Hand-over note after the customer visit

The customer is a specialist maker of crop-protection machines who sells through farm dealers. Its users spray terraces, wet paddies and small plots that a tractor can't reach. It wants a six-rotor agricultural spraying drone in the middle price range, 1,000 a year. Dealers repair with hand tools, so a broken arm must come off without replacing its neighbours.

What it has to do:
- Carry 22 L of spray liquid, 22 kg.
- Weigh no more than 70 kg at take-off.
- Lift at least 1.5 times its full weight at nominal battery voltage.
- Run on 44.4 V, which the dealers' chargers serve.
- Stay up for 7 minutes from a full load on one charge, with a fifth of the charge left.
- Spray at least 4 L/min at 3 bar through standard flat-fan tips with a 15 mm flange.
- Keep the tips at least 200 mm above the ground when landed, clear of stubble.
- Let one person in gloves refill and change the battery without tools, with no lift over 15 kg.
- Pack without tools into a load space 1,300 mm long, 1,250 mm wide and 850 mm high.
- Survive a landing at twice its full weight with one side touching first, and nothing left bent.
- Work in its own spray mist, rain and dust, and stand a gentle rinse every evening.
- Hold its height over the crop, sense obstacles ahead, follow rows by satellite, and show at dusk which end is the front.

Pesticides reach everything on these machines. The users also said that refilling takes longer than flying, so a quick turnaround will sell it.

Processes and suppliers are open.

# The design

**Sixty kilograms in the air**

I allow 34 kg dry with the battery, but the pieces and wires add up to about 38 kg, an estimate still to be weighed. With 22 kg of liquid I reckon with 60 kg: 589 N, or 98 N a rotor in hover.

For landing I use the brief's limit: 2 x 70 kg x 9.81 = 1.37 kN on one side, 0.69 kN on each of its two legs.

**An open middle for the liquid**

A single lift-out tank would weigh over 22 kg full, so the 15 kg limit rules it out, and a fixed one would keep the drone waiting while it fills. Two identical tanks of 11 L weigh about 12.3 kg each when full. They stand 145 mm ahead of and behind the centre, with the battery between them.

A round hub with six radial arms would fill that middle and push the tanks below it. I choose a ladder instead: two 30 x 40 x 3 mm rails, 600 mm long, with a hub at each end. Tanks and battery drop through it. The tail's hub plates, cover and tank are those of the nose turned round.

The motors lie on a 980 mm radius. Neighbours are also 980 mm apart, which leaves 100 mm between the tips of 880 mm propellers. A 700 mm propeller would need 880/700 = 1.26 times the hover power and miss the flight time.

**Thrust and current**

I expect 4 N m at 2,700 rpm in loaded hover. That is 1.13 kW, or 28 A with losses. The bought 100 rpm/V motor is rated for 4 N m continuously, so hover with full tanks has no continuous torque reserve; the load falls as the tanks empty. Winding temperature over a full-load flight must be measured; if it is too high, a larger motor is needed.

On a full pack it reaches 8.6 N m near 4,000 rpm: 98 N x (4,000/2,700)² = 215 N, which sizes the structure. At 44.4 V and 3,600 rpm it gives about 174 N.

Each blade turns on an 8 mm shoulder screw held on both sides, so it can swing inboard for packing.

**Arms that fold flat**

Folding the front arms down fails: the fold is 573 mm above the floor and the motor 600 mm out. They fold sideways about vertical pins instead. The front arms lie along the rails. The rear arms have longer sockets and fold outside them, and the nose and tail arms fold last.

Peak thrust puts 215 N x 0.6 m = 129 N m on a front fold. A tongue on a 6 mm pin and a finger in a slot carry it, in 7075 aluminium. A nylon union nut, M55 x 2, only holds the fold shut. It comes off its thread in 5.5 turns and slides onto the arm. A sprung ball keeps it from shaking loose.

The arm tube is 40 x 1.5 mm. It is weakest where its bored seat runs past the knuckle: 215 N x 518 mm / 1,481 mm³ = 75 MPa, against a yield of about 275 MPa for 6061-T6.

At the hub, 3 mm plates lie above and below the 40 mm sockets. The moment at the outer screws is 142 N m; over 43 mm between the plates that is 3.3 kN, shared by four M4 screws in each plate.

**Refilling with gloves on**

The tanks rest by their shoulders on the frame. Flared acetal guides lead them in, and a thumb latch holds each one. A riser on the tank plugs into a self-closing coupling, so lifting the tank disconnects the liquid. The battery drops onto a floating socket; guides take the side loads, and a rib stops it going in the wrong way round.

**Eight tips, two pumps**

Eight tips at 0.59 L/min give 4.7 L/min at 3 bar. One pump of the chosen size gives 3.5 L/min at most, so I use two. The nose pump feeds the left booms and the tail pump the right ones, and both tanks empty together. If one stays full, 11 kg at 145 mm is 15.6 N m, which 16 N of difference between nose and tail rotors balances.

The booms hang under the four side motors. Each nozzle has its own anti-drip valve.

**Legs that take a bad landing**

The legs are 28 x 1.5 mm tubes, splayed 18°. If the braces gave no help, a leg would see 0.69 kN x 157 mm = 108 N m at its bracket, or 137 MPa. The 25 x 1.5 mm skid is worse off: its feet are 185 mm beyond the legs, so 127 N m gives 207 MPa, three quarters of yield.

**What a thousand a year pays for**

Frame, arms and gear are 6061 tube, sawn and drilled in jigs. Carbon tube would save mass, but aluminium takes threads and clamps directly and the mass limit holds without carbon. Arm sockets and motor pods are cut from extrusions. Hub plates are laser-cut and tapped.

Clamps, tees, boom sockets and boom forks are moulded in glass-filled nylon. Cross holes that would need slides are drilled afterwards. One cover mould serves both ends, in ASA with a 2.4 mm wall.

The tanks are rotomoulded HDPE, 3 mm thick, with handle and threaded necks in one piece. Their side bands are raised, since sunk ones would lock in the mould. The feet are welded on.

Motors with controllers, blades, battery, pumps, flow meters, valves, tips, radars, camera, radio and satellite receiver are bought.

**Wires through the folds**

A pair of AWG4 leads runs inside the right rail to each hub's board and carries 85 A in hover. Each arm has an AWG10 pair and a signal pair inside its tube, with slack through the fold's 25 mm bore. The 6 mm spray hoses run under the arms. Foam tape, gaskets, grommets and membrane vents protect the boards.

**Building and repairing it**

Clamps and leg brackets slide onto the rails before the cross members join them. Legs, hub floors, folds and finished arms follow, then upper plates, electronics, covers, booms, propellers, tanks and battery. To change an arm, the dealer opens the hub, frees and unplugs its leads and hose, unscrews the union nut and drives out one pin.

**Check against the brief**

- Payload: 22 L is drawn as two tanks of 11 L; their usable volume isn't shown, and a moulded tank has to be filled and measured.
- Take-off mass: met at about 60 kg of the 70 kg allowed, to be weighed. The 34 kg dry budget is overrun by about 4 kg; pieces must get lighter or the budget be reset.
- Thrust: 6 x 174 / 589 = 1.77 times full weight at 44.4 V; to be tested.
- Supply: met, 44.4 V.
- Flight time: 0.8 x 28 Ah / 170 A = 7.9 minutes; to be tested.
- Spray: 4.7 L/min by the tips' rating; pump flow at 3 bar is to be tested.
- Tip height: met, 233 mm against 200 mm.
- Refilling: met; the heaviest lift is about 12.3 kg, under the 15 kg limit, and the latches work by thumb.
- Packing: met, about 1,150 x 1,095 x 746 mm in a space of 1,300 x 1,250 x 850 mm.
- Landing: legs and skids stay below yield; the braces, the frame and the nylon tees and brackets are to be tested.
- Mist, rain, dust and rinsing: to be tested. The motors are open to the air and rely on varnished windings; their IPX6 rating covers water jets, not dust.
- Pesticides: resistance isn't shown. ASA covers, PC lenses and nylon fittings have to be soaked under load in the users' products.
- Height, obstacles and rows: two radars and a dual-antenna receiver are fitted; to be tested.
- Front at dusk: met, green lamps in front and red behind.
- Arm repair: met with hand tools; one pin frees an arm, and its neighbours stay on.
- Price: not costed; parts must be priced at 1,000 a year, and the customer asked for its limit.

Two weak spots remain. A single 200 A fuse for each hub would stop three rotors if it blew, so each hub hangs on two 100 A fuses side by side. One alone still carries the 85 A of hover, but not full throttle, and the battery's display shows a blown one. Full throttle draws 270 A through each pair and 90 A through each arm's 60 A fuse, so it is allowed for seconds only. Within the 10 s that speed controllers and socket allow, the flight controller cuts it back to 60 A an arm, 180 A a hub. Lifting 1.5 times the full weight takes about 28 A x 1.5 x √1.5 = 51 A an arm, which the cutback still allows. With one fuse of a pair already blown, those 3 x 51 = 153 A a hub would in time blow the other and stop three rotors, so the display has to be read before each take-off. A fuse that blows in flight stays an open hazard: the battery must report it to the flight controller, which must then keep that hub below 100 A. This signal isn't in the model yet. Whether the fuses last those seconds, and whether leads, socket and boards withstand a short circuit until they blow, has to be tested.

The fold also needs a proof load of 129 N m before flight, and before release a sample must hold 1.5 x 129 = 194 N m without breaking, the usual margin for aircraft.

design.py (build123d, millimetres) builds the pieces and their assembly, and ends with product, the parts list, where each made piece names the folder of its shop programs. Its other words: bodies: what moves as one, the first standing still; joins: how the copies of a body hold; joints: a tree, each at 0 in the pose drawn; stops: copies that meet at the end of a range; order: each copy with the way it comes from, and how far; show: about six seconds of the product at work; limbs: a latch, tab or flap that bends as part of its piece; carries: the load of its use; yearly: how many are made in a year; spec: the ratings, loads, sizes and flows of such a product; drives: what moves each axis; tools: tool points with their payload; balances: it walks, flies, swims or balances; harnesses: wires and cables with their ends, holds and runs, cut to length. Part 1 of 4:

FILE: design.py
"""Six-rotor crop-spraying drone: two 11 L lift-out tanks, a plug-in battery, six folding arms, eight nozzles."""
from collections import defaultdict
from functools import cache
from math import cos, radians, sin, sqrt, tan

from build123d import *


ADD, CUT, KEEP = Mode.ADD, Mode.SUBTRACT, Mode.INTERSECT
DRAFT, BORE_DRAFT = 1, 0.6
SLOPE, BORE_SLOPE = tan(radians(DRAFT)), tan(radians(BORE_DRAFT))
M3_FREE, M4_FREE, M4_CLOSE, M5_CLOSE = 3.4, 4.5, 4.2, 5.3
PITCH, RUN_OUT = {2.5: 0.45, 3: 0.5, 4: 0.7, 6: 1, 20: 1}, 3  # ISO threads, M20 fine; pitches drilled past a thread
PLAIN, BLIND, THROUGH = range(3)  # a hole without a thread, tapped blind, or tapped through
SLIP = 0.2  # play of a moulded socket on its tube
LEAD_IN, BOND_LINE, BORE_STOCK = 0.6, 0.1, 0.4  # chamfer of a machined seat; glue a side; what an extruded bore leaves a side for boring

# Layout: the nose points to -x, and the tail's hub, cover and tank are those of the nose turned about z
ARM_Z, MOTOR_CIRCLE, SWEEP = 573, 980, 10
REACH = {"Centre": 466, "Front": 600, "Rear": 541}  # from the fold's split to the motor's axis
FOLD, REAR_STOWED = 100, 88  # the folds' range; where a rear arm lies beside a folded front arm
ARMS = {  # kind, bearing of the motor, heading of the arm, folding side, sense of rotation, angle of the blades, lamp
    "nose": ("Centre", 180, 180, 1, 1, 89, "Green"),
    "front left": ("Front", 240, 270 - SWEEP, 1, -1, 147, "Green"),
    "rear left": ("Rear", 300, 270 + SWEEP, -1, 1, 34, "Red"),
    "tail": ("Centre", 0, 0, 1, -1, 91, "Red"),
    "rear right": ("Rear", 60, 90 - SWEEP, 1, 1, 144, "Red"),
    "front right": ("Front", 120, 90 + SWEEP, -1, -1, 30, "Green"),
}

# Ladder frame
RAIL_Y, RAIL_W, RAIL_H, RAIL_WALL, RAIL_R, RAIL_END = 145, 30, 40, 3, 3, 300
RAIL_IN, RAIL_OUT = RAIL_Y - RAIL_W / 2, RAIL_Y + RAIL_W / 2
RAIL_TOP, RAIL_LOW = ARM_Z + RAIL_H / 2, ARM_Z - RAIL_H / 2
WRAP, RAIL_PLAY = 4, 0.6  # how far a clamp stands out round the rail; its play along its slit
WRAP_SLIT, WRAP_LUG, WRAP_LUG_T, WRAP_BOLT = 2, 10, 4.5, 5.5
SLOT_R = 6  # corners of the slots milled in rail and arm tubes
CROSS_X, CROSS_W, CROSS_BOLT_Y, CLAMP_W, CROSS_SPIGOT = 56, 20, 113, 24, 22
CROSS_END = RAIL_IN - WRAP
MID_X, MID_W = -8, 34
CATCH_T, CATCH_W, CATCH_R, CATCH_PITCH, CATCH_GAP, CATCH_BEND = 1, 40, 4, 24, 6, 6  # thumb latches under the cross members
CATCH_WINDOW, CATCH_Z, BATTERY_CATCH_Y = (16, 28), 618, 72  # the window, the height of its upper edge
BARB, BARB_W, BARB_PLAY = 5, 22, 0.3
GUIDE_L, GUIDE_W, GUIDE_H, FLARE, FLARE_ANGLE = 25, 20, 56, 5, 30  # guides of battery and tanks
GUIDE_Z, FLARE_H = RAIL_TOP - GUIDE_H / 2, FLARE / tan(radians(FLARE_ANGLE))

# Hubs
PLATE_T = 3
PLATE = [(-242, 159), (-264, 159), (-346, 219), (-402, 203), (-398, 134), (-470, 45)]
RAIL_BOLTS = [(-251, 152), (-290, 152)]
CRUSH_D, CRUSH_WALL = 8, 1.2  # sleeves inside the rail, which the bolts clamp through
HATCH_X, HATCH_L, HATCH_W = -328, 130, 150
FLOOR_HOLES = {"camera": (-374, 45), "pump": (-281, -84), "meter": (-266, -84), "radars": (-275, 96)}
GROMMET_HOLE, GROMMET_BORE, GROMMET_LIP = 5, 3, 1.5
FOAM_T, FOAM_SQUEEZE, TAPE_W, TAPE_T, TAPE_GAP = 4, 1.8, 8, 3, 2  # gasket round the floor; foam tape round sockets and rails, free and in the cover's notches
POWER_X, POWER_L, POWER_W, POWER_T, POWER_HOLES, POWER_LIFT = -296, 96, 104, 2, (86, 94), 8
TERMINAL_XS, TERMINAL_W, TERMINAL_H, RING_LUG_T = (4, 24), 13, 10, 1.5  # screw terminals of the battery leads
TERMINAL_PINS, TERMINAL_HOLE = [(2.54 * i, 2.54 * j) for i in range(-2, 3) for j in range(-2, 3)], 1.6
MAIN_LEAD_D, MAIN_LEAD_Y, MAIN_LEAD_ZS = 9, 140, (-6, 6)  # where those leads leave the rail
FLIGHT_L, FLIGHT_W, FLIGHT_HOLES, DAMPER_H = 64, 80, (54, 70), 10
BOARD_T = 1.6
BRIDGE_X, BRIDGE_L, BRIDGE_T, BRIDGE_RISE, BRIDGE_FEET = -285, 68, 1.5, 22, (48, 180)
RADIO_AT, RADIO, RADIO_PITCH = (-305, 122), (56, 30, 12), 66

# Arm sockets and folds; +x points out along the arm from the split
SOCKET_W, SOCKET_BORE, SOCKET_L = 45, 34, {"Short": 70, "Long": 129}
SOCKET_SCREWS, SOCKET_SCREW_Y = (10, 45), 18  # from the inner end
ROOT_SCREW_X, SOCKET_SEAT = 24, 37  # from the socket's mouth
# The knuckle's tongue on the pin and its finger in the root's slot carry the thrust moment, metal on metal.
# The lock sleeve is a union nut that keeps the fold shut: it screws onto the root, and its lip draws the two stop faces together
FOLD_BORE, FOLD_THREAD, FOLD_PITCH, FOLD_NOSE = 25, 55, 2, 52.4  # M55 x 2
ROOT_SEAT, ROOT_FLANGE, ROOT_SPIGOT, THREAD_FROM = 34, 6, 35, 14
RING_BORE, RING_CORD, RING_SEAT, RING_GROOVE, RING_SQUEEZE = 52, 2, 52.4, 3, 0.4  # a greased O-ring seals the locked sleeve's mouth
DETENT_D, DETENT_L, DETENT_BALL, DETENT_STROKE = 4, 11, 3, 0.9  # a sprung ball in the sleeve's crown keeps it from shaking loose
KNUCKLE_SEAT, KNUCKLE_END, KNUCKLE_BORE, FINGER, FINGER_L, FINGER_PLAY = 20, 82, 27, 18, 18, 0.05
PIN_Y, PIN_D, TONGUE, EARS, EAR_REACH, FOLD_PLAY = 18, 6, 12, 26, 6, 0.2
LOCK_D, LOCK_L, LOCK_NOSE, LOCK_MOUTH, LOCK_PLAIN, LOCK_THREAD_END = 61, 60, 6, 33, 8, 25
CROWN_TEETH, CROWN_GAP, CROWN_H = 24, 2.6, 3.5
CROWN_BORE, RING_LEAD, DETENT_BITE = 56.6, 1.5, 0.5  # the teeth pass clear of the O-ring, and a cone behind them leads it in; the ball's reach into them
BAND_X, BAND_L, BAND_D, BAND_PITCH, BAND_SINK = 65, 32, 44, 20, 0.3
BAND_RIM, BAND_RIM_D = 2, 46  # stops the loosened sleeve
LOCK_TRAVEL = BAND_X + BAND_L / 2 - BAND_RIM - LOCK_L + LOCK_MOUTH
LOCK_ENGAGED = LOCK_MOUTH - LOCK_PLAIN - THREAD_FROM
LOCK_TURN = 360 * LOCK_ENGAGED / FOLD_PITCH
TUBE_D, TUBE_WALL, TUBE_END, TUBE_SEAT = 40, 1.5, 34, 37.4
ANTENNA_X, ANTENNA_D, ANTENNA_H, MAST_H, MAST_SCREWS = 43, 25, 40, 17, (18, 36)

# Drive units; the origin is where the motor's axis meets the tube's
POD_D, POD_L, POD_TOP, POD_DECK, POD_DECK_T, POD_NECK = 47, 90, 26, 66, 4, 26
LUG_W, LUG_L, LUG_LOW, SLIT, CLAMP_Z, CLAMP_XS = 18, 74, 35, 2, -29, (-30, 0, 30)
WINDOW_XS, WINDOW_W, WINDOW_H, TWIST_X = (-25, -3, 19), 13, 22, -38
MOTOR_FEET, POD_BORE, POD_WEEP_XS = (36, 56), 40.1, (8, 38)
BASE_D, BASE_H, BELL_D, BELL_H, MOTOR_H, POSTS = 112, 16, 107, 41, 50, (22, 13)
PILOT_D, PILOT_H = 10, 5  # centres the propeller on the bell
STATOR_D, STATOR_H, SHAFT_D, BEARING_D, BEARING_H, MOTOR_HUB, BEARING_ZS = 96, 16, 12, 24, 6, 34, (4, 29)
ESC_FROM, ESC_TO, ESC_W, ESC_LOW, ESC_TOP = -168, -65, 44, 9, 43
DUCT_FROM, DUCT_W, DUCT_Z = -96, 28, POD_TOP + BASE_H / 2  # takes the phases from the controller to the motor
BOOT_X, BOOT, BOOT_LOW = -115, (30, 16), 15  # the leads' rubber boot seals a slot in the tube, which passes their plugs
STRAP_X, STRAP_W, STRAP_T, STRAP_PITCH = -162, 11, 1.5, 54
YOKE_W, YOKE_FLOOR, YOKE_BLOCK, PIVOT_X = 26, 8, 62, 45
PIVOT_D, PIVOT_L, PIVOT_THREAD, PIVOT_THREAD_L, PIVOT_NECK, PIVOT_WASHER_T = 8, 20, 6, 11, 2.6, 1.6  # ISO 7379 shoulder screw
BLADE_BUSH_D, BLADE_BUSH_L = 10, 8  # ISO 3547 bush
DISC_D, DISC_BORE, DISC_T, DISC_FREE, DISC_H = 16, 8.2, 0.4, 0.9, 0.7  # a DIN 2093 C disc spring, at 115 N, sets the pivot's friction
YOKE_Z = POD_TOP + MOTOR_H
TOP_PLATE_T, TOP_PLATE_END, WASHER_T, BLADE_ROOT_D, BLADE_ROOT_T = 3, 73, 0.5, 24, 9
YOKE_H = YOKE_FLOOR + BLADE_ROOT_T + 2 * WASHER_T + DISC_H
PIVOT_SEAT = YOKE_H + TOP_PLATE_T + PIVOT_WASHER_T - PIVOT_L
BLADE = [  # from the pivot: span, chord, pitch angle, thickness, height of the leading edge
    (6, 17, 0, 7, 4.5), (30, 25, 8, 6.5, 6), (65, 45, 18, 7, 8.5), (105, 62, 19, 7, 10), (150, 63, 16, 6.2, 10.5),
    (210, 55, 13, 5.2, 11), (280, 44, 10.5, 4, 12), (345, 33, 8.5, 2.8, 12.5), (395, 21, 6, 1.5, 12.5)]
BLADE_SWING = (-105, 90)  # lagging and leading, until the root meets the yoke
LENS_H, LENS_D, LENS_WALL, LAMP_D = 19, 45, 1.8, 39.6

# Booms and nozzles, in the drive unit's coordinates
FLANGE_L, FLANGE_W, FLANGE_T, FLANGE_H, BOOM_SOCKET_H, BOOM_SCREWS = 54, 23, 3, 13, 43, (40, 10)
STEM_L, STEM_W, STEM_WALL, STEM_R, STEM_LOW, STEM_BOLTS = 22, 16, 1.5, 4, -212, (-66, -203)
NOZZLE_XS, NOZZLE_Z, FORK_END_H, FORK_CROTCH, FORK_W, FORK_WALL = (-190, 90), -264, 20, -238, 18, 2.5
NOZZLE_STEM, NOZZLE_TOP, NOZZLE_LOW, VALVE_Z, VALVE_X, VALVE_D, SPOUT_D = 12.9, 20, -66, -35, 20, 20, 16
CARTRIDGE_D, CARTRIDGE_L, CARTRIDGE_COLLAR, NOZZLE_PIN_Z = 9.5, 12, 2, 4  # the hose's push-in cartridge, and the pin that keys the stem
SPRING_PIN_D, SPRING_PIN_L, SPRING_PIN_WALL, SPRING_PIN_SLOT = 3, 16, 0.3, 0.36
HOSE_D, Y_T, Y_PITCH, Y_UP, Y_DOWN = 6, 13, 13, 20, 27

# Landing gear
LEG_X, SPLAY, SKID_Y, SKID_Z, SKID_END, BRACE_Z = 147, 18, 318, 20, 332, 239
LEG_D, SKID_D, BRACE_D, GEAR_WALL, TEE_WALL = 28, 25, 20, 1.5, 3.2
LEG_FROM, LEG_TO, LEG_SOCKET, BRACKET_W = 14, 553, 45, 36  # along the leg from the skid's axis
SKID_TEE, BRACE_TEE, SPINE_TEE = (38, 52), (46, 54), (40, 44)  # length of the through sleeve, reach of the branch
BRACE_GAP, SPINE_GAP, TEE_BOLT = 19, 12, 14  # from a tee's centre to the branch tube's end; from the mouth to the bolt
TEE_SPLIT, TEE_EARS = 0.6, (10, 20)
BRACE_ALONG = (BRACE_Z - SKID_Z) / cos(radians(SPLAY))
BRACE_Y = SKID_Y - BRACE_ALONG * sin(radians(SPLAY))
FOOT_L, FOOT_FLOOR = 48, 5
HANGER_Y, HANGER_L, HANGER_W, HANGER_DROP, HANGER_PITCH = 31, 20, 38, 18, 29
RADAR_T, RADAR_W, RADAR_TAIL, RADAR_FLAT, RADAR_RISE, RADAR_LEAN = 2, 72, 36, 112, 54, 13

# Covers: half of the plan at the parting line, from the tank to the centre arm
SEAM_Z, BAND_TOP, SHELL_WALL = 545, 605, 2.4
COVER = [(-235, 121), (-211, 155), (-211, 165), (-254, 165), (-342, 229), (-411, 209), (-408, 139), (-478, 52)]
ROOF = [(-478, BAND_TOP), (-463, 629), (-381, 662), (-236, 668)]  # x, z along the middle
FLANKS = [  # x, rise toward the middle in degrees, shoulder (y, z), hollow under it (y, z), height of the wing's tip
    (-490, 20, (22, 628), (36, 605), 602), (-463, 22, (47, 630), (66, 605), 602), (-420, 24, (83, 633), (110, 605), 602), (-372, 25, (113, 639), (141, 613), 603),
    (-320, 24, (129, 643), (150, 616), 603), (-260, 26, (133, 648), (159, 612), 590), (-205, 27, (133, 650), (163, 611), 570)]
TRAY_Z, CHIN_Z, CHIN_BACK = 539, 457, ((-318, 457), (-243, 522))
CHIN_TOP, CHIN_LOW = [(-225, 108), (-372, 108), (-395, 52)], [(-225, 80), (-358, 80), (-366, 50)]
CAMERA_AT, CAMERA_TILT, CAMERA_FACE, CAMERA_BODY, CAMERA_PITCH = (-386, 0, 488), 12, (90, 28), (56, 20), 74
SHELL_BOSSES = [(-275, 118), (-372, 132), (-440, 58)]
RIM_SCREWS = [(6, 20), (6, 57), (3, 42)]  # edge of the plan, distance along it
RIM_SCREW_Z, SIDE_SCREW_X, SIDE_SCREW_ZS, BREATHER = 552, -238, (561, 585), (6, 56, 579)

# Tanks; x from the tank's parting plane
TANK_X, TANK_WALL, TANK_L, TANK_W, TANK_LOW, TANK_TOP, TANK_BEVEL = 145, 3, 136, 242, 306, 678, 10
TANK_SEAT = RAIL_TOP + WRAP
HEAD_FRONT, HEAD_BACK, HEAD_SIDE, HEAD_EAVES = -87, 70, 160, 640
HANDLE, HANDLE_W, HANDLE_T = [(127, 636), (93, 734), (-37, 734), (-66, 655)], 32, 24
NECK_AT, NECK_TILT, NECK_D, NECK_H, NECK_MOUTH, SHOULDER_D = (0, -123, 708), 30, 68, 22, 58, 98
NECK_PITCH, RIDGE_H, RIDGE_CREST, RIDGE_FLANK, RIDGE_FROM, CAP_PLAY, CAP_RELIEF = 5, 2, 1.2, 30, 2.5, 0.3, 6  # coarse thread, moulded on both necks
CAP_D, CAP_WALL, COLLAR_T = 96, 3, 2
GASKET_FREE, GASKET_T = 2.5, 2  # as cut and as squeezed
OUTLET_Y, OUTLET_D, OUTLET_LOW, OUTLET_HOLE, OUTLET_NUT = -20, 44, 291, 34, 14
TANK_FEET, TANK_FOOT, TANK_FOOT_H = (86, 200), 28, 26
CORNER_W, CORNER_BACK, CORNER_PLAY, CORNER_SCREW_X, CORNER_SCREW_ZS = 17, 8.5, 1.5, 4, (-5, 5)  # guides on the tank's bevelled corners
CORNER_L = CORNER_BACK + RAIL_IN - CORNER_W / 2 - TANK_W / 2 + TANK_BEVEL - CORNER_PLAY * sqrt(2)
CORNERS = [(s * TANK_X + end * (TANK_L / 2 + CORNER_BACK), end) for s in (1, -1) for end in (1, -1)]
RISER_D, RISER_R, RISER_X, RISER_TOP, RISER_END, RISER_SWING = 8, 20, -58, 534, 512, 56
KEEPER_Z, RISER_FLOAT, RISER_VALVE_Z, RISER_VALVE_H, RISER_VALVE_STEM = 484, 3.5, 506, 18, 16
RISER_Z, NICHE_X, NICHE_W, SEAL_HOLE = 322, -34, 26, 12  # the riser leaves the tank by a rubber grommet in a niche

# Battery and pumps
BATTERY_L, BATTERY_LOW, BATTERY_TOP, BATTERY_HEAD, BATTERY_PLAY = 72, 345, 632, 64, 0.3
BATTERY_W = 2 * (CROSS_END - GUIDE_W - BATTERY_PLAY)
KEY_Y, KEY_LAP = 122, 8  # a rib on the battery's contact end lands on the rail sleeve's shelf if it is the wrong way round
INLET_L, INLET_H, INLET_FLANGE, INLET_PITCH, INLET_SLOT, INLET_FLOAT = 56, 15, 4, 68, (48, 21), 1  # battery socket
EYELET_D, EYELET_H, CONTACT_XS, CONTACT_D = 4.6, 5, (-19.5, -6.5, 6.5, 19.5), 8
PUMP_AT, PUMP_SIDE, PUMP_LOW, PUMP_TOP, PORT_Z, PUMP_SCREWS = (-245, -13), 54, 455, 510, 487, (36, 24)
PORT_D, PORT_PITCH, PORT_DEPTH, METER_X, METER_L, METER_WHEEL = 13.16, 1.337, 8, -258, 84, 36  # G1/4
PUMP_BRACKET_T, PUMP_BRACKET_W, PUMP_FLANGE, PUMP_BOLT_X = 2, 54, 22, -290
COUPLING_X = -TANK_X + RISER_X - 2 * RISER_R * cos(radians(RISER_SWING))
COUPLING_Y = OUTLET_Y - 2 * RISER_R * sin(radians(RISER_SWING))


# ---------------------------------------------------------------- features

def grid(pitch):
    return [(i * pitch[0] / 2, j * pitch[1] / 2) for i in (-1, 1) for j in (-1, 1)]


def both_sides(half):
    return [*half, *((x, -y) for x, y in reversed(half))]


def outline(points, plane=Plane.XY, r=0, inset=0):
    with BuildSketch(plane) as sketch:
        turn = sum(a[0] * b[1] - a[1] * b[0] for a, b in zip(points, [*points[1:], points[0]]))
        Polygon(*(points if turn > 0 else points[::-1]), align=None)
        if r:
            fillet(sketch.vertices(), r)
        if inset:
            offset(amount=-inset, kind=Kind.INTERSECTION)
    return sketch.sketch


def oblong(w, h, r=0, at=(0, 0), plane=Plane.XY):
    with BuildSketch(plane) as sketch:
        with Locations(at):
            if 2 * r >= min(w, h):
                SlotOverall(max(w, h), min(w, h), rotation=90 * (h > w))
            elif r:
                RectangleRounded(w, h, r)
            else:
                Rectangle(w, h)
    return sketch.sketch


def level(z):
    return Plane.XY.offset(z)


def block(x, y, z, mode=ADD):
    (x0, x1), (y0, y1), (z0, z1) = sorted(x), sorted(y), sorted(z)
    add(Solid.make_box(x1 - x0, y1 - y0, z1 - z0, Plane((x0, y0, z0))), mode=mode)


def rod(d, start, end, mode=ADD, end_d=None):
    """A round boss or hole between two points; with end_d, a cone."""
    way = Vector(end) - Vector(start)
    plane = Plane(start, z_dir=way)
    add(Solid.make_cone(d / 2, end_d / 2, way.length, plane) if end_d else Solid.make_cylinder(d / 2, way.length, plane), mode=mode)


def drawn_bore(d, floor, way, length):
    """The core for a moulded socket on a tube of diameter d: it widens from its floor."""
    r = (d + SLIP / 2) / 2
    return Solid.make_cone(r, r + length * BORE_SLOPE, length, Plane(floor, z_dir=way))


def turned(profile, plane=Plane.XY, mode=ADD):
    """Revolves (radius, height) points about the plane's normal."""
    revolve(outline(profile, Plane(plane.origin, x_dir=plane.x_dir, z_dir=-plane.y_dir)), Axis(plane.origin, plane.z_dir), mode=mode)


def drilled(holes):
    """Holes as (mouth, direction, diameter, depth, tapped)."""
    drills = [Solid.make_cylinder(d / 2, depth, Plane(at, z_dir=way)) for at, way, d, depth, _ in holes]
    drills += [Solid.make_cylinder((d - PITCH[d]) / 2, depth + RUN_OUT * PITCH[d], Plane(at, z_dir=way)) for at, way, d, depth, tapped in holes if tapped]
    if drills:
        add(drills, mode=CUT)


def bored_seat(d, mouth, way, depth):
    """A bore with a lead-in."""
    turned([(0, 0), (d / 2 + LEAD_IN, 0), (d / 2, LEAD_IN), (d / 2, depth), (0, depth)], Plane(mouth, z_dir=way), CUT)


def nut_bore(d, pitch, mouth, floor, blank):
    """The (radius, height) ends of a threaded bore; in the moulded blank it is smaller, with draft."""
    r = d / 2 - 0.6 * pitch
    return [(r, mouth), (r - abs(mouth - floor) * BORE_SLOPE, floor)] if blank else [(d / 2, mouth), (d / 2, floor)]


def facet(a, b, c, inside):
    """The plane through three points, facing away from a point inside."""
    normal = (Vector(b) - Vector(a)).cross(Vector(c) - Vector(a)).normalized()
    return Vector(a), normal if normal.dot(Vector(a) - Vector(inside)) > 0 else -normal


def bevel(facets, inset=0):
    """Slices the part along each (point, outward normal), on both sides of y = 0."""
    for point, normal in facets:
        point, normal = Vector(point), Vector(normal).normalized()
        for side in (1, -1) if abs(normal.Y) > 1e-6 else (1,):
            plane = Plane((point.X, side * point.Y, point.Z), z_dir=(normal.X, side * normal.Y, normal.Z))
            split(bisect_by=plane.offset(-inset), keep=Keep.BOTTOM)


def strip_flats(path, t):
    """Where each flat of a bent strip starts. path: (flat length, angle of the bend after it, inner radius)."""
    here, flats = Location(), []
    for length, angle, r in path:
        flats.append(here)
        centre = r + t if angle > 0 else -r
        here = here * Pos(length, 0, centre) * Rot(0, -angle, 0) * Pos(0, 0, -centre)
    return flats


def bent_strip(path, t, width, holes, windows=()):
    """Holes as (flat, x, y, diameter), windows as (flat, x, y, length, width, corner radius)."""
    flats = strip_flats(path, t)
    with BuildPart() as strip:
        for here, (length, angle, r) in zip(flats, path):
            extrude(oblong(length, width, at=(length / 2, 0), plane=Plane(here)), t)
            if angle:
                centre = Plane(here * Pos(length, 0, r + t if angle > 0 else -r))
                end = oblong(width, t, at=(0, t / 2), plane=Plane(here * Plane.YZ.offset(length).location))
                revolve(end, Axis(centre.origin, centre.y_dir * (-1 if angle > 0 else 1)), abs(angle))
        for flat, x, y, d in holes:
            rod(d, (flats[flat] * Pos(x, y, 0)).position, (flats[flat] * Pos(x, y, t)).position, CUT)
        for flat, x, y, *size in windows:
            extrude(oblong(*size, (x, y), Plane(flats[flat])), t, mode=CUT)
    return strip.part


def round_tube(d, wall, start, end, holes):
    with BuildPart() as tube:
        with BuildSketch(Plane.YZ.offset(start)):
            Circle(d / 2)
            Circle(d / 2 - wall, mode=CUT)
        extrude(amount=end - start)
        drilled(holes)
    return tube.part


def box_tube(w, h, wall, r, start, end, holes):
    with BuildPart() as tube:
        extrude(oblong(w, h, r, plane=Plane.YZ.offset(start)), end - start)
        extrude(oblong(w - 2 * wall, h - 2 * wall, r - wall, plane=Plane.YZ.offset(start)), end - start, mode=CUT)
        drilled(holes)
    return tube.part


def across_y(x, size, d=M3_FREE):
    return (x, size / 2, 0), (0, -1, 0), d, size, PLAIN


def across_z(x, size, d=M3_FREE, y=0):
    return (x, y, size / 2), (0, 0, -1), d, size, PLAIN


# ---------------------------------------------------------------- ladder frame

def rail_holes(right):
    """+y is the rail's inner side."""
    holes = [((s * x, RAIL_Y - y, side * RAIL_H / 2), (0, 0, -side), d, RAIL_WALL, PLAIN) for x, y in RAIL_BOLTS for s in (1, -1) for side, d in ((1, CRUSH_D + 0.2), (-1, M5_CLOSE))]
    holes += [((x, -RAIL_W / 2, 0), (0, 1, 0), 3, RAIL_WALL, THROUGH) for x in (-LEG_X, LEG_X, *([CROSS_X] if right else [-CROSS_X, MID_X]))]
    holes += [((-CROSS_X if right else CROSS_X, 0, RAIL_H / 2), (0, 0, -1), 3, RAIL_WALL, THROUGH)]
    holes += [((s * SIDE_SCREW_X, -RAIL_W / 2, z - ARM_Z), (0, 1, 0), 2.5, RAIL_WALL, THROUGH) for s in (1, -1) for z in SIDE_SCREW_ZS]
    holes += [((x - end * CORNER_SCREW_X, RAIL_W / 2, GUIDE_Z + z - ARM_Z), (0, -1, 0), 3, RAIL_WALL, THROUGH) for x, end in CORNERS for z in CORNER_SCREW_ZS]
    if right:
        holes += [((s * INLET_PITCH / 2, 0, RAIL_H / 2), (0, 0, -1), 3, RAIL_WALL, THROUGH) for s in (1, -1)]
        holes += [((0, 0, -RAIL_H / 2), (0, 0, 1), 5, RAIL_WALL, PLAIN)]  # drain under the battery socket
    return holes


RAIL = (RAIL_W, RAIL_H, RAIL_WALL, RAIL_R, -RAIL_END, RAIL_END)
CROSS_MEMBER = (CROSS_W, RAIL_H, RAIL_WALL, RAIL_R, -CROSS_END, CROSS_END, [
    *(across_y(s * CROSS_BOLT_Y, CROSS_W) for s in (1, -1)),
    *(((s * CATCH_PITCH / 2 - y, 0, -RAIL_H / 2), (0, 0, 1), 3, RAIL_WALL, THROUGH) for s in (1, -1) for y in (0, BATTERY_CATCH_Y))])


def make_left_rail():
    return box_tube(*RAIL, rail_holes(False))


def make_right_rail():
    tube = box_tube(*RAIL, rail_holes(True))
    with BuildPart() as rail:
        add(tube)
        extrude(oblong(*INLET_SLOT, SLOT_R), RAIL_H, mode=CUT)
    return rail.part


def make_rail_grommet():
    """z runs out of the rail, y toward its inner side."""
    with BuildPart() as grommet:
        extrude(oblong(RAIL_H - 2, RAIL_W - 2, 2), GROMMET_LIP)
        extrude(oblong(RAIL_H - 2 * RAIL_WALL + 0.8, RAIL_W - 2 * RAIL_WALL + 0.8, 1), -3, taper=DRAFT)
        for x in MAIN_LEAD_ZS:
            rod(MAIN_LEAD_D - 0.1, (x, RAIL_Y - MAIN_LEAD_Y, -3), (x, RAIL_Y - MAIN_LEAD_Y, GROMMET_LIP), CUT)
    return grommet.part


def make_cross_member():
    return box_tube(*CROSS_MEMBER)


def make_crush_sleeve():
    return round_tube(CRUSH_D, CRUSH_WALL, 0, RAIL_H - RAIL_WALL, [])


# A clamp's slit (z points out of its wall, y along its bolts), the places of the bolts, and the side of the screw that locates it on the rail
SLIT_UNDER, SLIT_OUTSIDE = Pos(0, 0, -RAIL_H / 2 - WRAP) * Rot(180, 0, 0), Pos(0, -RAIL_W / 2 - WRAP, -RAIL_H / 4) * Rot(90, 0, 0)
PLAIN_WRAP, CLIP_WRAP, LEG_WRAP = (SLIT_UNDER, (0,), (0, -1, 0)), (SLIT_UNDER, (0,), (0, 0, 1)), (SLIT_OUTSIDE, (-10, 10), (0, -1, 0))
WRAP_SEAT = WRAP_SLIT / 2 + WRAP_LUG_T


def wrap_holes(wrap, at=Location()):
    slit, bolts, screw = wrap
    mouths = [(slit * Plane((x, WRAP_SEAT, WRAP_BOLT), z_dir=(0, -1, 0)).location, 2 * WRAP_SEAT) for x in bolts]
    mouths.append((Plane((0, screw[1] * (RAIL_W / 2 + WRAP), screw[2] * (RAIL_H / 2 + WRAP)), z_dir=-Vector(screw)).location, WRAP))
    return [(tuple((at * mouth).position), tuple(Plane(at * mouth).z_dir), M3_FREE, depth, PLAIN) for mouth, depth in mouths]


def rail_wrap(width, wrap, at=Location()):
    """A moulded clamp round the rail: it springs open to slide on, and bolts through its lugs draw the slit shut."""
    slit, bolts, _ = wrap
    plane, lugs, spare = Plane(at * Plane.YZ.location), Plane(at * slit * Plane.YZ.location), RAIL_PLAY - SLIP / 2
    wider, higher = (0, spare) if slit is SLIT_UNDER else (spare, 0)
    extrude(oblong(RAIL_W + 2 * WRAP, RAIL_H + 2 * WRAP, WRAP, plane=plane), width / 2, both=True, taper=BORE_DRAFT)
    extrude(oblong(2 * WRAP_SEAT, WRAP_LUG + 3, 1.5, (0, (WRAP_LUG - 3) / 2), lugs), max(bolts) + 6, both=True, taper=BORE_DRAFT)
    extrude(oblong(RAIL_W + SLIP / 2 + wider, RAIL_H + SLIP / 2 + higher, 1.5, (wider / 2, -higher / 2), plane), width / 2 + 2, both=True, taper=-BORE_DRAFT, mode=CUT)
    extrude(oblong(WRAP_SLIT, 2 * WRAP_LUG + 2, plane=lugs), width / 2 + 2, both=True, taper=-BORE_DRAFT, mode=CUT)


def cross_spigot():
    """An I-section that is bonded into the cross member, with a boss for the bolt."""
    y0, high, wide = RAIL_W / 2 + WRAP - 1, RAIL_H - 2 * RAIL_WALL - RAIL_PLAY, CROSS_W - 2 * RAIL_WALL - 2 * SLIP
    middle, bolt_y = y0 + CROSS_SPIGOT / 2, RAIL_Y - CROSS_BOLT_Y
    extrude(oblong(CROSS_SPIGOT - 1, high - 2, at=(middle, 0), plane=Plane.YZ), 1.5, both=True, taper=DRAFT)
    for side in (1, -1):
        extrude(oblong(CROSS_SPIGOT, 3.5, 1, (middle, side * (high - 3.5) / 2), Plane.YZ), wide / 2, both=True, taper=BORE_DRAFT)
        rod(9, (0, bolt_y, 0), (side * wide / 2, bolt_y, 0), end_d=8.6)
    rod(M3_FREE, (-wide, bolt_y, 0), (wide, bolt_y, 0), CUT)


CLAMP_HOLES, CLIP_HOLES = wrap_holes(PLAIN_WRAP), wrap_holes(CLIP_WRAP)


def make_cross_clamp(holes=CLAMP_HOLES):
    with BuildPart() as clamp:
        rail_wrap(CLAMP_W, PLAIN_WRAP)
        cross_spigot()
        drilled(holes)
    return clamp.part


def arm_place(name):
    _, bearing, heading, *_ = ARMS[name]
    return Rot(0, 0, bearing) * Pos(MOTOR_CIRCLE, 0, ARM_Z) * Rot(0, 0, heading - bearing)


CLIP_Y = (arm_place("front left") * Pos(-REACH["Front"], PIN_Y)).position.Y - PIN_Y + RAIL_Y  # axis of the folded front arm, from the rail
CLIP_W, CLIP_WALL, CLIP_BARB, CLIP_LIP, CLIP_MOUTH = 14, 2.2, 1.4, 22, 6
JAW_ROOT, JAW_BEND = (0, CLIP_Y + 15, 14.5), 3.5  # the arm lies on a ledge, under a springy jaw
HOSE_EYE, EYE_D, EYE_L = (0, -84, -28), 11.4, 8


def make_arm_clip(holes=CLIP_HOLES):
    root, r, top, seat = -RAIL_W / 2 - WRAP + 1, TUBE_D / 2, RAIL_H / 2 + WRAP - 0.7, JAW_ROOT[1] + 1
    barb, lip = CLIP_Y - 8, CLIP_Y - CLIP_LIP
    jaw = [(CLIP_Y, r), (barb + 2.5, r), (barb, r - CLIP_BARB), (barb - 7, r + 1.5), (barb - 7, r + 1.5 + CLIP_WALL), (barb - 1, r + CLIP_WALL - 0.6), (CLIP_Y, r + CLIP_WALL - 0.2)]
    ledge = [(root, -r), (barb + 3, -r), (lip, -r - CLIP_MOUTH), (lip, -top - CLIP_MOUTH), (barb + 3, -top), (root, -top)]
    flange = [(root, top), (root, top - 3), (seat, JAW_ROOT[2] - 3), (seat, JAW_ROOT[2])]
    with BuildPart() as clip:
        extrude(outline([(root, top - 1), (seat, JAW_ROOT[2] - 1), (CLIP_Y, 1 - top), (root, 1 - top)], Plane.YZ), 1.25, both=True)
        extrude(outline(flange, Plane.YZ), CLIP_W / 2, both=True, taper=DRAFT)
        for side in (1, -1):
            rib = [(root, side * 21), (root, side * 18), (seat, -side * 14), (seat, -side * 11)]
            extrude(outline(rib, Plane.YZ), CLIP_W / 2 - 2, both=True, taper=DRAFT)
            rod(2 * (r + CLIP_WALL), (0, CLIP_Y, 0), (side * CLIP_W / 2, CLIP_Y, 0), end_d=2 * (r + CLIP_WALL) - CLIP_W * SLOPE)
        for side in (1, -1):
            rod(TUBE_D + 0.1, (0, CLIP_Y, 0), (side * CLIP_W, CLIP_Y, 0), CUT, TUBE_D + 0.1 + 2 * CLIP_W * SLOPE)
        extrude(oblong(TUBE_D, 2 * TUBE_D, at=(CLIP_Y - r - 4, 0), plane=Plane.YZ), CLIP_W, both=True, taper=-DRAFT, mode=CUT)
        for lip in (jaw, ledge):
            extrude(outline(lip, Plane.YZ), CLIP_W / 2, both=True, taper=DRAFT)
        for side in (1, -1):
            corner = [(side * (CLIP_W / 2 + out), y) for out, y in ((0.5, CLIP_Y), (-3, barb - 8), (0.5, barb - 8))]
            extrude(outline(corner), TUBE_D, mode=CUT)  # the jaw narrows, so that the speed controller swings past it
            rod(EYE_D, HOSE_EYE, Vector(HOSE_EYE) + (side * EYE_L / 2, 0, 0), end_d=EYE_D - 0.2)
            rod(HOSE_D, HOSE_EYE, Vector(HOSE_EYE) + (side * EYE_L / 2, 0, 0), CUT, HOSE_D + 0.2)
        rail_wrap(CLAMP_W, CLIP_WRAP)
        cross_spigot()
        drilled(holes)
    return clip.part


GUIDE_HOLES = [((x, CROSS_BOLT_Y - CROSS_END + GUIDE_W / 2, ARM_Z - GUIDE_Z), (way, 0, 0), 3, 11, BLIND) for x, way in ((0, 1), (GUIDE_L, -1))]


def make_battery_guide():
    w, h = GUIDE_W / 2, GUIDE_H / 2
    with BuildPart() as guide:
        extrude(outline([(-w, -h), (w, -h), (w, h), (FLARE - w, h), (-w, h - FLARE_H)], Plane.YZ), GUIDE_L)
        drilled(GUIDE_HOLES)
    return guide.part


CORNER_HOLES = [((CORNER_SCREW_X, CORNER_W / 2, z), (0, -1, 0), M3_FREE, CORNER_W, PLAIN) for z in CORNER_SCREW_ZS]


def make_tank_guide():
    half, face = CORNER_W / 2, Plane((CORNER_L, 0, 0), x_dir=(1, 1, 0), z_dir=(1, -1, 0))
    with BuildPart() as guide:
        extrude(outline([(0, -half), (CORNER_L + half, -half), (CORNER_L - half, half), (0, half)]), GUIDE_H / 2, both=True)
        for end in (1, -1):
            extrude(outline([(0, end * (GUIDE_H / 2 - FLARE_H)), (0, end * GUIDE_H / 2), (-FLARE, end * GUIDE_H / 2)], face), 2 * CORNER_W, both=True, mode=CUT)
        drilled(CORNER_HOLES)
    return guide.part


def make_rail_sleeve(holes=CLAMP_HOLES):
    root, tip = RAIL_W / 2 + 1, RAIL_Y - KEY_Y + KEY_LAP
    with BuildPart() as sleeve:
        rail_wrap(MID_W, PLAIN_WRAP)
        extrude(oblong(tip - root, 3.5, 1, ((root + tip) / 2, RAIL_H / 4), Plane.YZ), CLAMP_W / 2, both=True, taper=BORE_DRAFT)  # shelf that keys the battery
        drilled(holes)
    return sleeve.part


# A latch's foot is screwed under the cross member; its leaf rises beside it to a window for the barb, and ends in a thumb tab
CATCH_LEAF = CATCH_Z - RAIL_LOW - CATCH_R  # up to the window's edge
CATCH_FACE = CROSS_W / 2 + CATCH_GAP + CATCH_T  # from the middle of the cross member
CATCH = ([(CROSS_W + CATCH_GAP - CATCH_R, 90, CATCH_R), (CATCH_LEAF + 6, 30, CATCH_R), (16, 0, 0)], CATCH_T, CATCH_W,
         [(0, CROSS_W / 2, s * CATCH_PITCH / 2, M3_FREE) for s in (1, -1)], [(1, CATCH_LEAF - CATCH_WINDOW[0] / 2, 0, *CATCH_WINDOW, 1)])


def barb_profile(root, face, way):
    """(x, z) of a barb that reaches through a leaf's face: square on top, with a ramp underneath."""
    top, tip, foot = CATCH_Z - BARB_PLAY, face + way * BARB, CATCH_Z - CATCH_WINDOW[0] - 4
    return [(root, top), (tip, top), (tip, top - 2), (tip - way * 2 * BARB, foot), (root, foot)]


def make_catch():
    return bent_strip(*CATCH)


# ---------------------------------------------------------------- hubs

def socket_place(name):
    """The inner end of an arm's socket."""
    kind = ARMS[name][0]
    return arm_place(name) * Pos(-REACH[kind] - ROOT_SEAT - SOCKET_L["Long" if kind == "Rear" else "Short"], 0, 0)


SOCKET_PATTERN = [(x, s * SOCKET_SCREW_Y) for x in SOCKET_SCREWS for s in (1, -1)]
HUB_SCREWS = [tuple((socket_place(name) * Pos(x, y)).position)[:2] for name in ("nose", "front left", "front right") for x, y in SOCKET_PATTERN]
POWER_POSTS = [(POWER_X + x, y) for x, y in grid(POWER_HOLES)]
BRIDGE_BOLTS = [(BRIDGE_X + x, y) for x, y in grid(BRIDGE_FEET)]
PUMP_BOLTS = [(PUMP_BOLT_X, PUMP_AT[1] + s * PUMP_SCREWS[0] / 2) for s in (1, -1)]
RADIO_BOLTS = [(RADIO_AT[0] + s * RADIO_PITCH / 2, RADIO_AT[1]) for s in (1, -1)]
FEED_TIES = {s: Pos(-338, s * 116, RAIL_LOW) * Rot(0, 0, s * 135) for s in (1, -1)}  # where the side arms' leads are tied down; silicone fills the ties' slots
LOWER_TAPS, UPPER_TAPS = ([((x, y, PLATE_T), (0, 0, -1), 3, PLATE_T, THROUGH) for x, y in places] for places in (both_sides(SHELL_BOSSES), BRIDGE_BOLTS + RADIO_BOLTS))


def hub_plate(holes, taps, hatch):
    with BuildPart() as plate:
        extrude(outline(both_sides(PLATE), r=4), PLATE_T)
        for d, places in [(M4_CLOSE, HUB_SCREWS), (M5_CLOSE, both_sides(RAIL_BOLTS)), *holes]:
            with Locations(*places):
                Hole(d / 2)
        drilled(taps)
        if hatch:
            extrude(oblong(HATCH_L, HATCH_W, 20, (HATCH_X, 0)), PLATE_T, mode=CUT)
        else:
            for place in FEED_TIES.values():
                for side in (1, -1):
                    extrude(oblong(6, 3, 1.5, (0, side * 5.5), Plane(place).offset(-RAIL_LOW)), PLATE_T, mode=CUT)
    return plate.part


def make_lower_plate(taps=LOWER_TAPS):
    return hub_plate([(M3_FREE, POWER_POSTS + PUMP_BOLTS), (GROMMET_HOLE, FLOOR_HOLES.values())], taps, False)


def make_upper_plate(taps=UPPER_TAPS):
    return hub_plate([], taps, True)


def socket_holes(size):
    length = SOCKET_L[size]
    holes = [((x, y, s * RAIL_H / 2), (0, 0, -s), 4, 8, BLIND) for x, y in SOCKET_PATTERN for s in (1, -1)]
    holes += [across_y(length - ROOT_SCREW_X, SOCKET_W, M4_FREE)]
    if size == "Long":
        holes += [((length - ANTENNA_X + x, y, RAIL_H / 2), (0, 0, -1), 3, 7, BLIND) for x, y in grid(MAST_SCREWS)]
        holes += [((length - ANTENNA_X, 0, RAIL_H / 2), (0, 0, -1), 12, 8, PLAIN)]
    return holes


def socket_section():
    with BuildSketch(Plane.YZ) as section:
        RectangleRounded(SOCKET_W, RAIL_H, 1)
        Circle(SOCKET_BORE / 2 - BORE_STOCK, mode=CUT)
    return section.sketch


def arm_socket(size):
    with BuildPart() as socket:
        extrude(socket_section(), SOCKET_L[size])
        bored_seat(SOCKET_BORE, (SOCKET_L[size], 0, 0), (-1, 0, 0), SOCKET_SEAT)
        drilled(socket_holes(size))
    return socket.part


def make_short_socket():
    return arm_socket("Short")


def make_long_socket():
    return arm_socket("Long")


BRIDGE_FOOT, BRIDGE_R, BRIDGE_DECK = 14, 2, 152
BRIDGE_HALF = BRIDGE_DECK / 2 + 2 * BRIDGE_R + BRIDGE_T + BRIDGE_FOOT
BRIDGE_SIDE = BRIDGE_RISE - 2 * BRIDGE_R - BRIDGE_T
BRIDGE_EDGE = BRIDGE_HALF - BRIDGE_FEET[1] / 2
BRIDGE = ([(BRIDGE_FOOT, 90, BRIDGE_R), (BRIDGE_SIDE, -90, BRIDGE_R), (BRIDGE_DECK, -90, BRIDGE_R), (BRIDGE_SIDE, 90, BRIDGE_R), (BRIDGE_FOOT, 0, 0)], BRIDGE_T, BRIDGE_L, [
    *((flat, x, s * BRIDGE_FEET[0] / 2, M3_FREE) for flat, x in ((0, BRIDGE_EDGE), (4, BRIDGE_FOOT - BRIDGE_EDGE)) for s in (1, -1)),
    *((2, BRIDGE_DECK / 2 + y, x, M3_FREE) for x, y in grid(FLIGHT_HOLES))])


def make_avionics_bridge():
    return bent_strip(*BRIDGE)


PUMP_BRACKET_R = 2
PUMP_BRACKET_TOP = RAIL_LOW - PLATE_T - PUMP_BRACKET_T - PUMP_BRACKET_R
PUMP_BRACKET_X = PUMP_AT[0] - PUMP_SIDE / 2 - PUMP_BRACKET_T - PUMP_BRACKET_R - PUMP_FLANGE
PUMP_BRACKET = ([(PUMP_FLANGE, -90, PUMP_BRACKET_R), (PUMP_BRACKET_TOP - PORT_Z + PUMP_SCREWS[1] / 2 + 7, 0, 0)], PUMP_BRACKET_T, PUMP_BRACKET_W, [
    *((0, x - PUMP_BRACKET_X, y - PUMP_AT[1], M3_FREE) for x, y in PUMP_BOLTS),
    *((1, PUMP_BRACKET_TOP - PORT_Z + z, y, M4_FREE) for y, z in grid(PUMP_SCREWS))])


def make_pump_bracket():
    return bent_strip(*PUMP_BRACKET)


MAST_FLANGE, MAST_THREAD = 3, 20
MAST_HOLES = [((0, 0, MAST_H), (0, 0, -1), MAST_THREAD, MAST_H, THROUGH)]


def make_antenna_mount(holes=MAST_HOLES):
    with BuildPart() as mount:
        extrude(oblong(MAST_SCREWS[0] + 12, SOCKET_W, 4), MAST_FLANGE, taper=DRAFT)
        rod(ANTENNA_D + 2, (0, 0, 0), (0, 0, MAST_H), end_d=ANTENNA_D + 1)
        rod(MAST_THREAD - 1.5, (0, 0, 0), (0, 0, MAST_H), CUT, MAST_THREAD - 2)
        drilled(holes)
        with Locations(*grid(MAST_SCREWS)):
            Hole(M3_FREE / 2)
    return mount.part


# ---------------------------------------------------------------- folds

THREAD_R, NOSE_R = FOLD_THREAD / 2, FOLD_NOSE / 2
ROOT_R, KNUCKLE_R = SOCKET_BORE / 2 - BOND_LINE, TUBE_SEAT / 2 - BOND_LINE
ROOT_END, ROOT_SHOULDER, THREAD_LEAD = ROOT_SEAT + ROOT_SPIGOT, ROOT_SEAT - ROOT_FLANGE, THREAD_R - NOSE_R
LOCK_LIP, DETENT_X, DETENT_Z = LOCK_MOUTH + KNUCKLE_SEAT, ROOT_FLANGE / 2 - ROOT_SEAT, CROWN_BORE / 2 + DETENT_BITE - DETENT_STROKE
ROOT_HOLES = [*(((-ROOT_SEAT - ROOT_SCREW_X, s * ROOT_R, 0), (0, -s, 0), 4, 6, THROUGH) for s in (1, -1)), across_z(0, EARS, PIN_D, PIN_Y)]
DETENT_HOLE = ((DETENT_X, 0, THREAD_R), (0, 0, -1), DETENT_D, THREAD_R - FOLD_BORE / 2 + 1)
KNUCKLE_HOLES = [*(((BAND_X + k * BAND_PITCH / 2, s * KNUCKLE_R, 0), (0, -s, 0), 3, 5.5, THROUGH) for s in (1, -1) for k in (1, -1)), across_z(0, TONGUE, PIN_D, PIN_Y)]
PIN_RELIEF, PIN_WAY, TONGUE_EDGE = 4, 10, 2
FOLD_RELIEF = (NOSE_R - PIN_Y) * tan(radians(FOLD / 2))  # folded, the tongue's back meets the floor of its slot
KNUCKLE_STEP = PIN_Y - FOLD_RELIEF  # edge of the stop face
ROOT_SLOTS = [(1, TONGUE + FOLD_PLAY, EAR_REACH, -FOLD_RELIEF), (-1, FINGER + FINGER_PLAY, 0, -FINGER_L - 0.5)]  # side, width, mouth, floor


def make_fold_root():
    with BuildPart() as root:
        turned([(FOLD_BORE / 2, -ROOT_END), (ROOT_R - 1, -ROOT_END), (ROOT_R, 1 - ROOT_END), (ROOT_R, -ROOT_SEAT), (THREAD_R, -ROOT_SEAT), (THREAD_R, -ROOT_SHOULDER),
                (RING_SEAT / 2, -ROOT_SHOULDER), (RING_SEAT / 2, RING_GROOVE - ROOT_SHOULDER), (THREAD_R, RING_GROOVE - ROOT_SHOULDER), (THREAD_R, -THREAD_FROM),
                (NOSE_R, THREAD_LEAD - THREAD_FROM), (NOSE_R, EAR_REACH - 1), (NOSE_R - 1, EAR_REACH), (FOLD_BORE / 2, EAR_REACH)], Plane.YZ)
        block((0, EAR_REACH), (-THREAD_R, PIN_Y - EAR_REACH), (-THREAD_R, THREAD_R), CUT)
        for side in (1, -1):
            block((0, EAR_REACH), (0, THREAD_R), (side * EARS / 2, side * THREAD_R), CUT)
            extrude(oblong(20, 20, PIN_RELIEF, (PIN_WAY + 10, side * (EARS / 2 + 10)), Plane.YZ), -PIN_RELIEF, mode=CUT)  # lets the drill and the pin in
        for side, width, mouth, floor in ROOT_SLOTS:
            slot = both_sides([(floor, width / 2), (mouth - LEAD_IN, width / 2), (mouth, width / 2 + LEAD_IN)])
            extrude(outline(slot, Plane.XZ), FOLD_THREAD, dir=(0, side, 0), mode=CUT)
        drilled([*ROOT_HOLES, (*DETENT_HOLE, PLAIN)])
    return root.part


def make_fold_knuckle():
    with BuildPart() as knuckle:
        turned([(FOLD_BORE / 2, -FINGER_L), (NOSE_R - 1, -FINGER_L), (NOSE_R, 1 - FINGER_L), (NOSE_R, KNUCKLE_SEAT - LEAD_IN), (NOSE_R - LEAD_IN, KNUCKLE_SEAT),
                (KNUCKLE_R, KNUCKLE_SEAT), (KNUCKLE_R, KNUCKLE_END - 1), (KNUCKLE_R - 1, KNUCKLE_END),
                (KNUCKLE_BORE / 2, KNUCKLE_END), (KNUCKLE_BORE / 2, KNUCKLE_SEAT + 8), (FOLD_BORE / 2, KNUCKLE_SEAT)], Plane.YZ)
        block((-FINGER_L, -EAR_REACH), (0, THREAD_R), (-THREAD_R, THREAD_R), CUT)
        block((-FINGER_L, 0), (0, PIN_Y - EAR_REACH), (-THREAD_R, THREAD_R), CUT)
        for side in (1, -1):
            block((-FINGER_L, 0), (-THREAD_R, 0), (side * FINGER / 2, side * THREAD_R), CUT)
            block((-EAR_REACH, FOLD_RELIEF), (KNUCKLE_STEP, FOLD_THREAD), (side * TONGUE / 2, side * FOLD_THREAD), CUT)
        extrude(outline([(-EAR_REACH, NOSE_R - TONGUE_EDGE), (-EAR_REACH, NOSE_R + 1), (TONGUE_EDGE + 1 - EAR_REACH, NOSE_R + 1)]), TONGUE, both=True, mode=CUT)
        drilled(KNUCKLE_HOLES)
    return knuckle.part


def crown_gaps():
    """The gaps between the teeth round the lock sleeve's mouth."""
    with BuildPart() as gap:
        extrude(outline([(-CROWN_GAP / 2 - 0.2, 0), (CROWN_GAP / 2 + 0.2, 0), (CROWN_GAP / 2, CROWN_H), (-CROWN_GAP / 2, CROWN_H)], Plane.YZ.offset(THREAD_R - 1)), 6)
    return [gap.part.rotate(Axis.Z, 360 * k / CROWN_TEETH) for k in range(CROWN_TEETH)]

def make_lock_sleeve(blank=False):
    r, mouth, core, lip, gaps = LOCK_D / 2, RING_SEAT / 2 + RING_CORD - RING_SQUEEZE, THREAD_R - 0.54 * FOLD_PITCH, BAND_D / 2 + 0.2, crown_gaps()
    bore = nut_bore(FOLD_THREAD, FOLD_PITCH, LOCK_PLAIN, LOCK_LIP if blank else LOCK_THREAD_END, blank) + ([] if blank else [(core, LOCK_THREAD_END), (core, LOCK_LIP)])
    crown = [(CROWN_BORE / 2 + LEAD_IN, 0), (CROWN_BORE / 2 + 0.05, 1), (CROWN_BORE / 2, CROWN_H)]
    with BuildPart() as sleeve:
        turned([*crown, (mouth + 0.02, CROWN_H + RING_LEAD), (mouth - 0.02, LOCK_PLAIN), *bore, (lip + 0.1, LOCK_LIP), (lip, LOCK_L), (r - 3.2, LOCK_L), (r - 0.6, LOCK_L - LOCK_NOSE), (r, 0)])
        for grip in PolarLocations(r - 0.7, CROWN_TEETH // 2, start_angle=180 / CROWN_TEETH).local_locations:
            rod(3.4, grip.position, grip.position + (0, 0, 30), end_d=1.4)
        add(gaps, mode=CUT)
    return sleeve.part


def make_detent_body():
    r, room = DETENT_D / 2 + 0.02, DETENT_BALL / 2 + 0.05
    with BuildPart() as body:
        turned([(0, -DETENT_L), (r - 0.3, -DETENT_L), (r, 0.6 - DETENT_L), (r, 0), (room - 0.12, 0), (room, -0.3), (room, -6), (0, -6)])
    return body.part


def make_detent_ball():
    with BuildPart() as ball:
        with Locations((0, 0, DETENT_STROKE - DETENT_BALL / 2)):
            Sphere(DETENT_BALL / 2)
    return ball.part


def make_lock_ring():
    with BuildPart() as ring:
        Torus((RING_BORE + RING_CORD) / 2, RING_CORD / 2)
    return ring.part


BAND_BAR, BAND_WINDOW = 16, 17


def make_arm_band():
    r = BAND_D / 2
    with BuildPart() as band:
        rod(BAND_D, (-BAND_L / 2, 0, 0), (BAND_L / 2, 0, 0))
        chamfer(band.edges().filter_by(GeomType.CIRCLE), 0.8)
        rod(BAND_RIM_D, (BAND_L / 2 - BAND_RIM, 0, 0), (BAND_L / 2, 0, 0))
        add([drawn_bore(TUBE_D, (0, 0, 0), (side, 0, 0), BAND_L) for side in (1, -1)], mode=CUT)
        for i, j in grid((2, 2)):
            extrude(oblong(BAND_WINDOW, BAND_D, 2, (0, j * (BAND_BAR + BAND_D) / 2), Plane((0, i * BAND_BAR / 2, 0), x_dir=(-i, 0, 0), z_dir=(0, i, 0))), r, taper=-2, mode=CUT)
            rod(M3_FREE, (j * BAND_PITCH / 2, 0, 0), (j * BAND_PITCH / 2, i * r, 0), CUT)
            rod(3, (j * BAND_PITCH / 2, i * (r - BAND_SINK - 1.86), 0), (j * BAND_PITCH / 2, i * (r - BAND_SINK), 0), CUT, 6.72)  # ISO 10642 head
            rod(6.72, (j * BAND_PITCH / 2, i * (r - BAND_SINK), 0), (j * BAND_PITCH / 2, i * (r + 1), 0), CUT, 6.9)
    return band.part


def arm_tube(kind):
    holes = [across_y(BAND_X - REACH[kind] + k * BAND_PITCH / 2, TUBE_D) for k in (1, -1)] + [across_y(TWIST_X, TUBE_D, 3.2)]
    return TUBE_D, TUBE_WALL, KNUCKLE_SEAT - REACH[kind], TUBE_END, holes


TUBE_SEAT_L = KNUCKLE_END - KNUCKLE_SEAT + 1


def machined_tube(kind):
    stock = round_tube(*arm_tube(kind))
    with BuildPart() as tube:
        add(stock)
        bored_seat(TUBE_SEAT, (KNUCKLE_SEAT - REACH[kind], 0, 0), (1, 0, 0), TUBE_SEAT_L)
        extrude(oblong(*BOOT, SLOT_R, (BOOT_X, 0)), TUBE_D, mode=CUT)
    return tube.part


def make_centre_arm_tube():
    return machined_tube("Centre")


def make_front_arm_tube():
    return machined_tube("Front")


def make_rear_arm_tube():
    return machined_tube("Rear")


# ---------------------------------------------------------------- drive units

POD_HOLES = [
    *(((x, y, POD_TOP), (0, 0, -1), M4_FREE, POD_DECK_T, PLAIN) for x, y in grid(MOTOR_FEET)),
    *(((x, s * POD_D / 2, 0), (0, -s, 0), 2.5, 4, PLAIN) for x in POD_WEEP_XS for s in (1, -1)),
    *(((x, -LUG_W / 2, CLAMP_Z), (0, 1, 0), M4_FREE, (LUG_W - SLIT) / 2, PLAIN) for x in CLAMP_XS),
    *(((x, LUG_W / 2, CLAMP_Z), (0, -1, 0), 4, (LUG_W - SLIT) / 2, THROUGH) for x in CLAMP_XS),
    *(((TWIST_X, s * POD_D / 2, 0), (0, -s, 0), 3, 4, THROUGH) for s in (1, -1)),
    *(((x, y, -LUG_LOW), (0, 0, 1), 3, 9, BLIND) for x, y in grid(BOOM_SCREWS))]
WINDOW_R, LUG_ROOT = 4.5, 24


def pod_section():
    with BuildSketch(Plane.YZ) as section:
        Circle(POD_D / 2)
        with Locations((0, POD_TOP)):
            Rectangle(POD_DECK, POD_DECK_T, align=(Align.CENTER, Align.MAX))
            Rectangle(POD_NECK, POD_TOP, align=(Align.CENTER, Align.MAX))
        Rectangle(LUG_W, LUG_LOW, align=(Align.CENTER, Align.MAX))
        fillet(section.vertices(), 1)
        Circle(POD_BORE / 2 - BORE_STOCK, mode=CUT)
    return section.sketch


def make_motor_pod():
    with BuildPart() as pod:
        extrude(pod_section(), POD_L / 2, both=True)
        bored_seat(POD_BORE, (-POD_L / 2, 0, 0), (1, 0, 0), POD_L)
        for x in WINDOW_XS:
            extrude(oblong(WINDOW_W, WINDOW_H, WINDOW_R, (x, 0), Plane.XZ), POD_D, both=True, mode=CUT)
        for side in (1, -1):
            extrude(oblong(30, 30, WINDOW_R, (side * (LUG_L / 2 + 15), -LUG_ROOT - 15), Plane.XZ), LUG_W, both=True, mode=CUT)
        block((-POD_L, POD_L), (-SLIT / 2, SLIT / 2), (-LUG_LOW, 0), CUT)
        drilled(POD_HOLES)
    return pod.part


def make_motor_base():
    with BuildPart() as base:
        turned([(BEARING_D / 2, 0), (BASE_D / 2 - 2, 0), (BASE_D / 2, 2), (BASE_D / 2, BASE_H - 1), (BASE_D / 2 - 1, BASE_H), (BASE_D / 2 - 3, BASE_H), (BASE_D / 2 - 3, 3),
                (38, 3), (38, 8), (MOTOR_HUB / 2, 8), (MOTOR_HUB / 2, BEARING_ZS[1] + BEARING_H), (BEARING_D / 2, BEARING_ZS[1] + BEARING_H), (BEARING_D / 2, BEARING_ZS[1]),
                (BEARING_D / 2 - 1.5, BEARING_ZS[1]), (BEARING_D / 2 - 1.5, BEARING_ZS[0] + BEARING_H), (BEARING_D / 2, BEARING_ZS[0] + BEARING_H)])
        with PolarLocations(46, 12):
            Box(9, 17, 8, mode=CUT)  # cooling air
        with Locations(*grid(MOTOR_FEET)):
            Hole(2)
    return base.part


def make_motor_stator():
    with BuildPart() as stator:
        with BuildSketch(level(BASE_H + 2)):
            Circle(STATOR_D / 2 - 12)
            with PolarLocations(STATOR_D / 2 - 7, 24):
                Rectangle(13.6, 7.5)
            Circle(MOTOR_HUB / 2, mode=CUT)
        extrude(amount=STATOR_H)
    return stator.part


def make_motor_bearing():  # 6901
    with BuildPart() as bearing:
        rod(BEARING_D, (0, 0, 0), (0, 0, BEARING_H))
        Hole(SHAFT_D / 2 + 0.02)
    return bearing.part


def make_motor_bell():
    r, lid, shaft = BELL_D / 2, BELL_H - 2, SHAFT_D / 2
    with BuildPart() as bell:
        turned([(0, 1), (shaft + 2, 1), (shaft + 2, BEARING_ZS[0] - 0.05), (shaft, BEARING_ZS[0] - 0.05), (shaft, BEARING_ZS[1] + BEARING_H + 0.05),
                (shaft + 2, BEARING_ZS[1] + BEARING_H + 0.05), (shaft + 2, lid), (STATOR_D / 2 + 0.5, lid), (STATOR_D / 2 + 0.5, BASE_H + 1), (r, BASE_H + 1),
                (r, BELL_H - 0.5), (r - 1, BELL_H), (20, BELL_H + 2), (0, BELL_H + 2)])
        with Locations((0, 0, lid - 1.8)), PolarLocations(r - 3, 14):
            Box(12, 17, 3.2, mode=CUT)  # vents
        for x, y in grid(POSTS):
            rod(7.5, (x, y, BELL_H), (x, y, MOTOR_H))
            rod(4, (x, y, MOTOR_H - 10), (x, y, MOTOR_H), CUT)
        pilot, top = PILOT_D / 2 - 0.015, MOTOR_H + PILOT_H
        turned([(0, BELL_H), (pilot, BELL_H), (pilot, top - LEAD_IN), (pilot - LEAD_IN, top), (0, top)])
    return bell.part
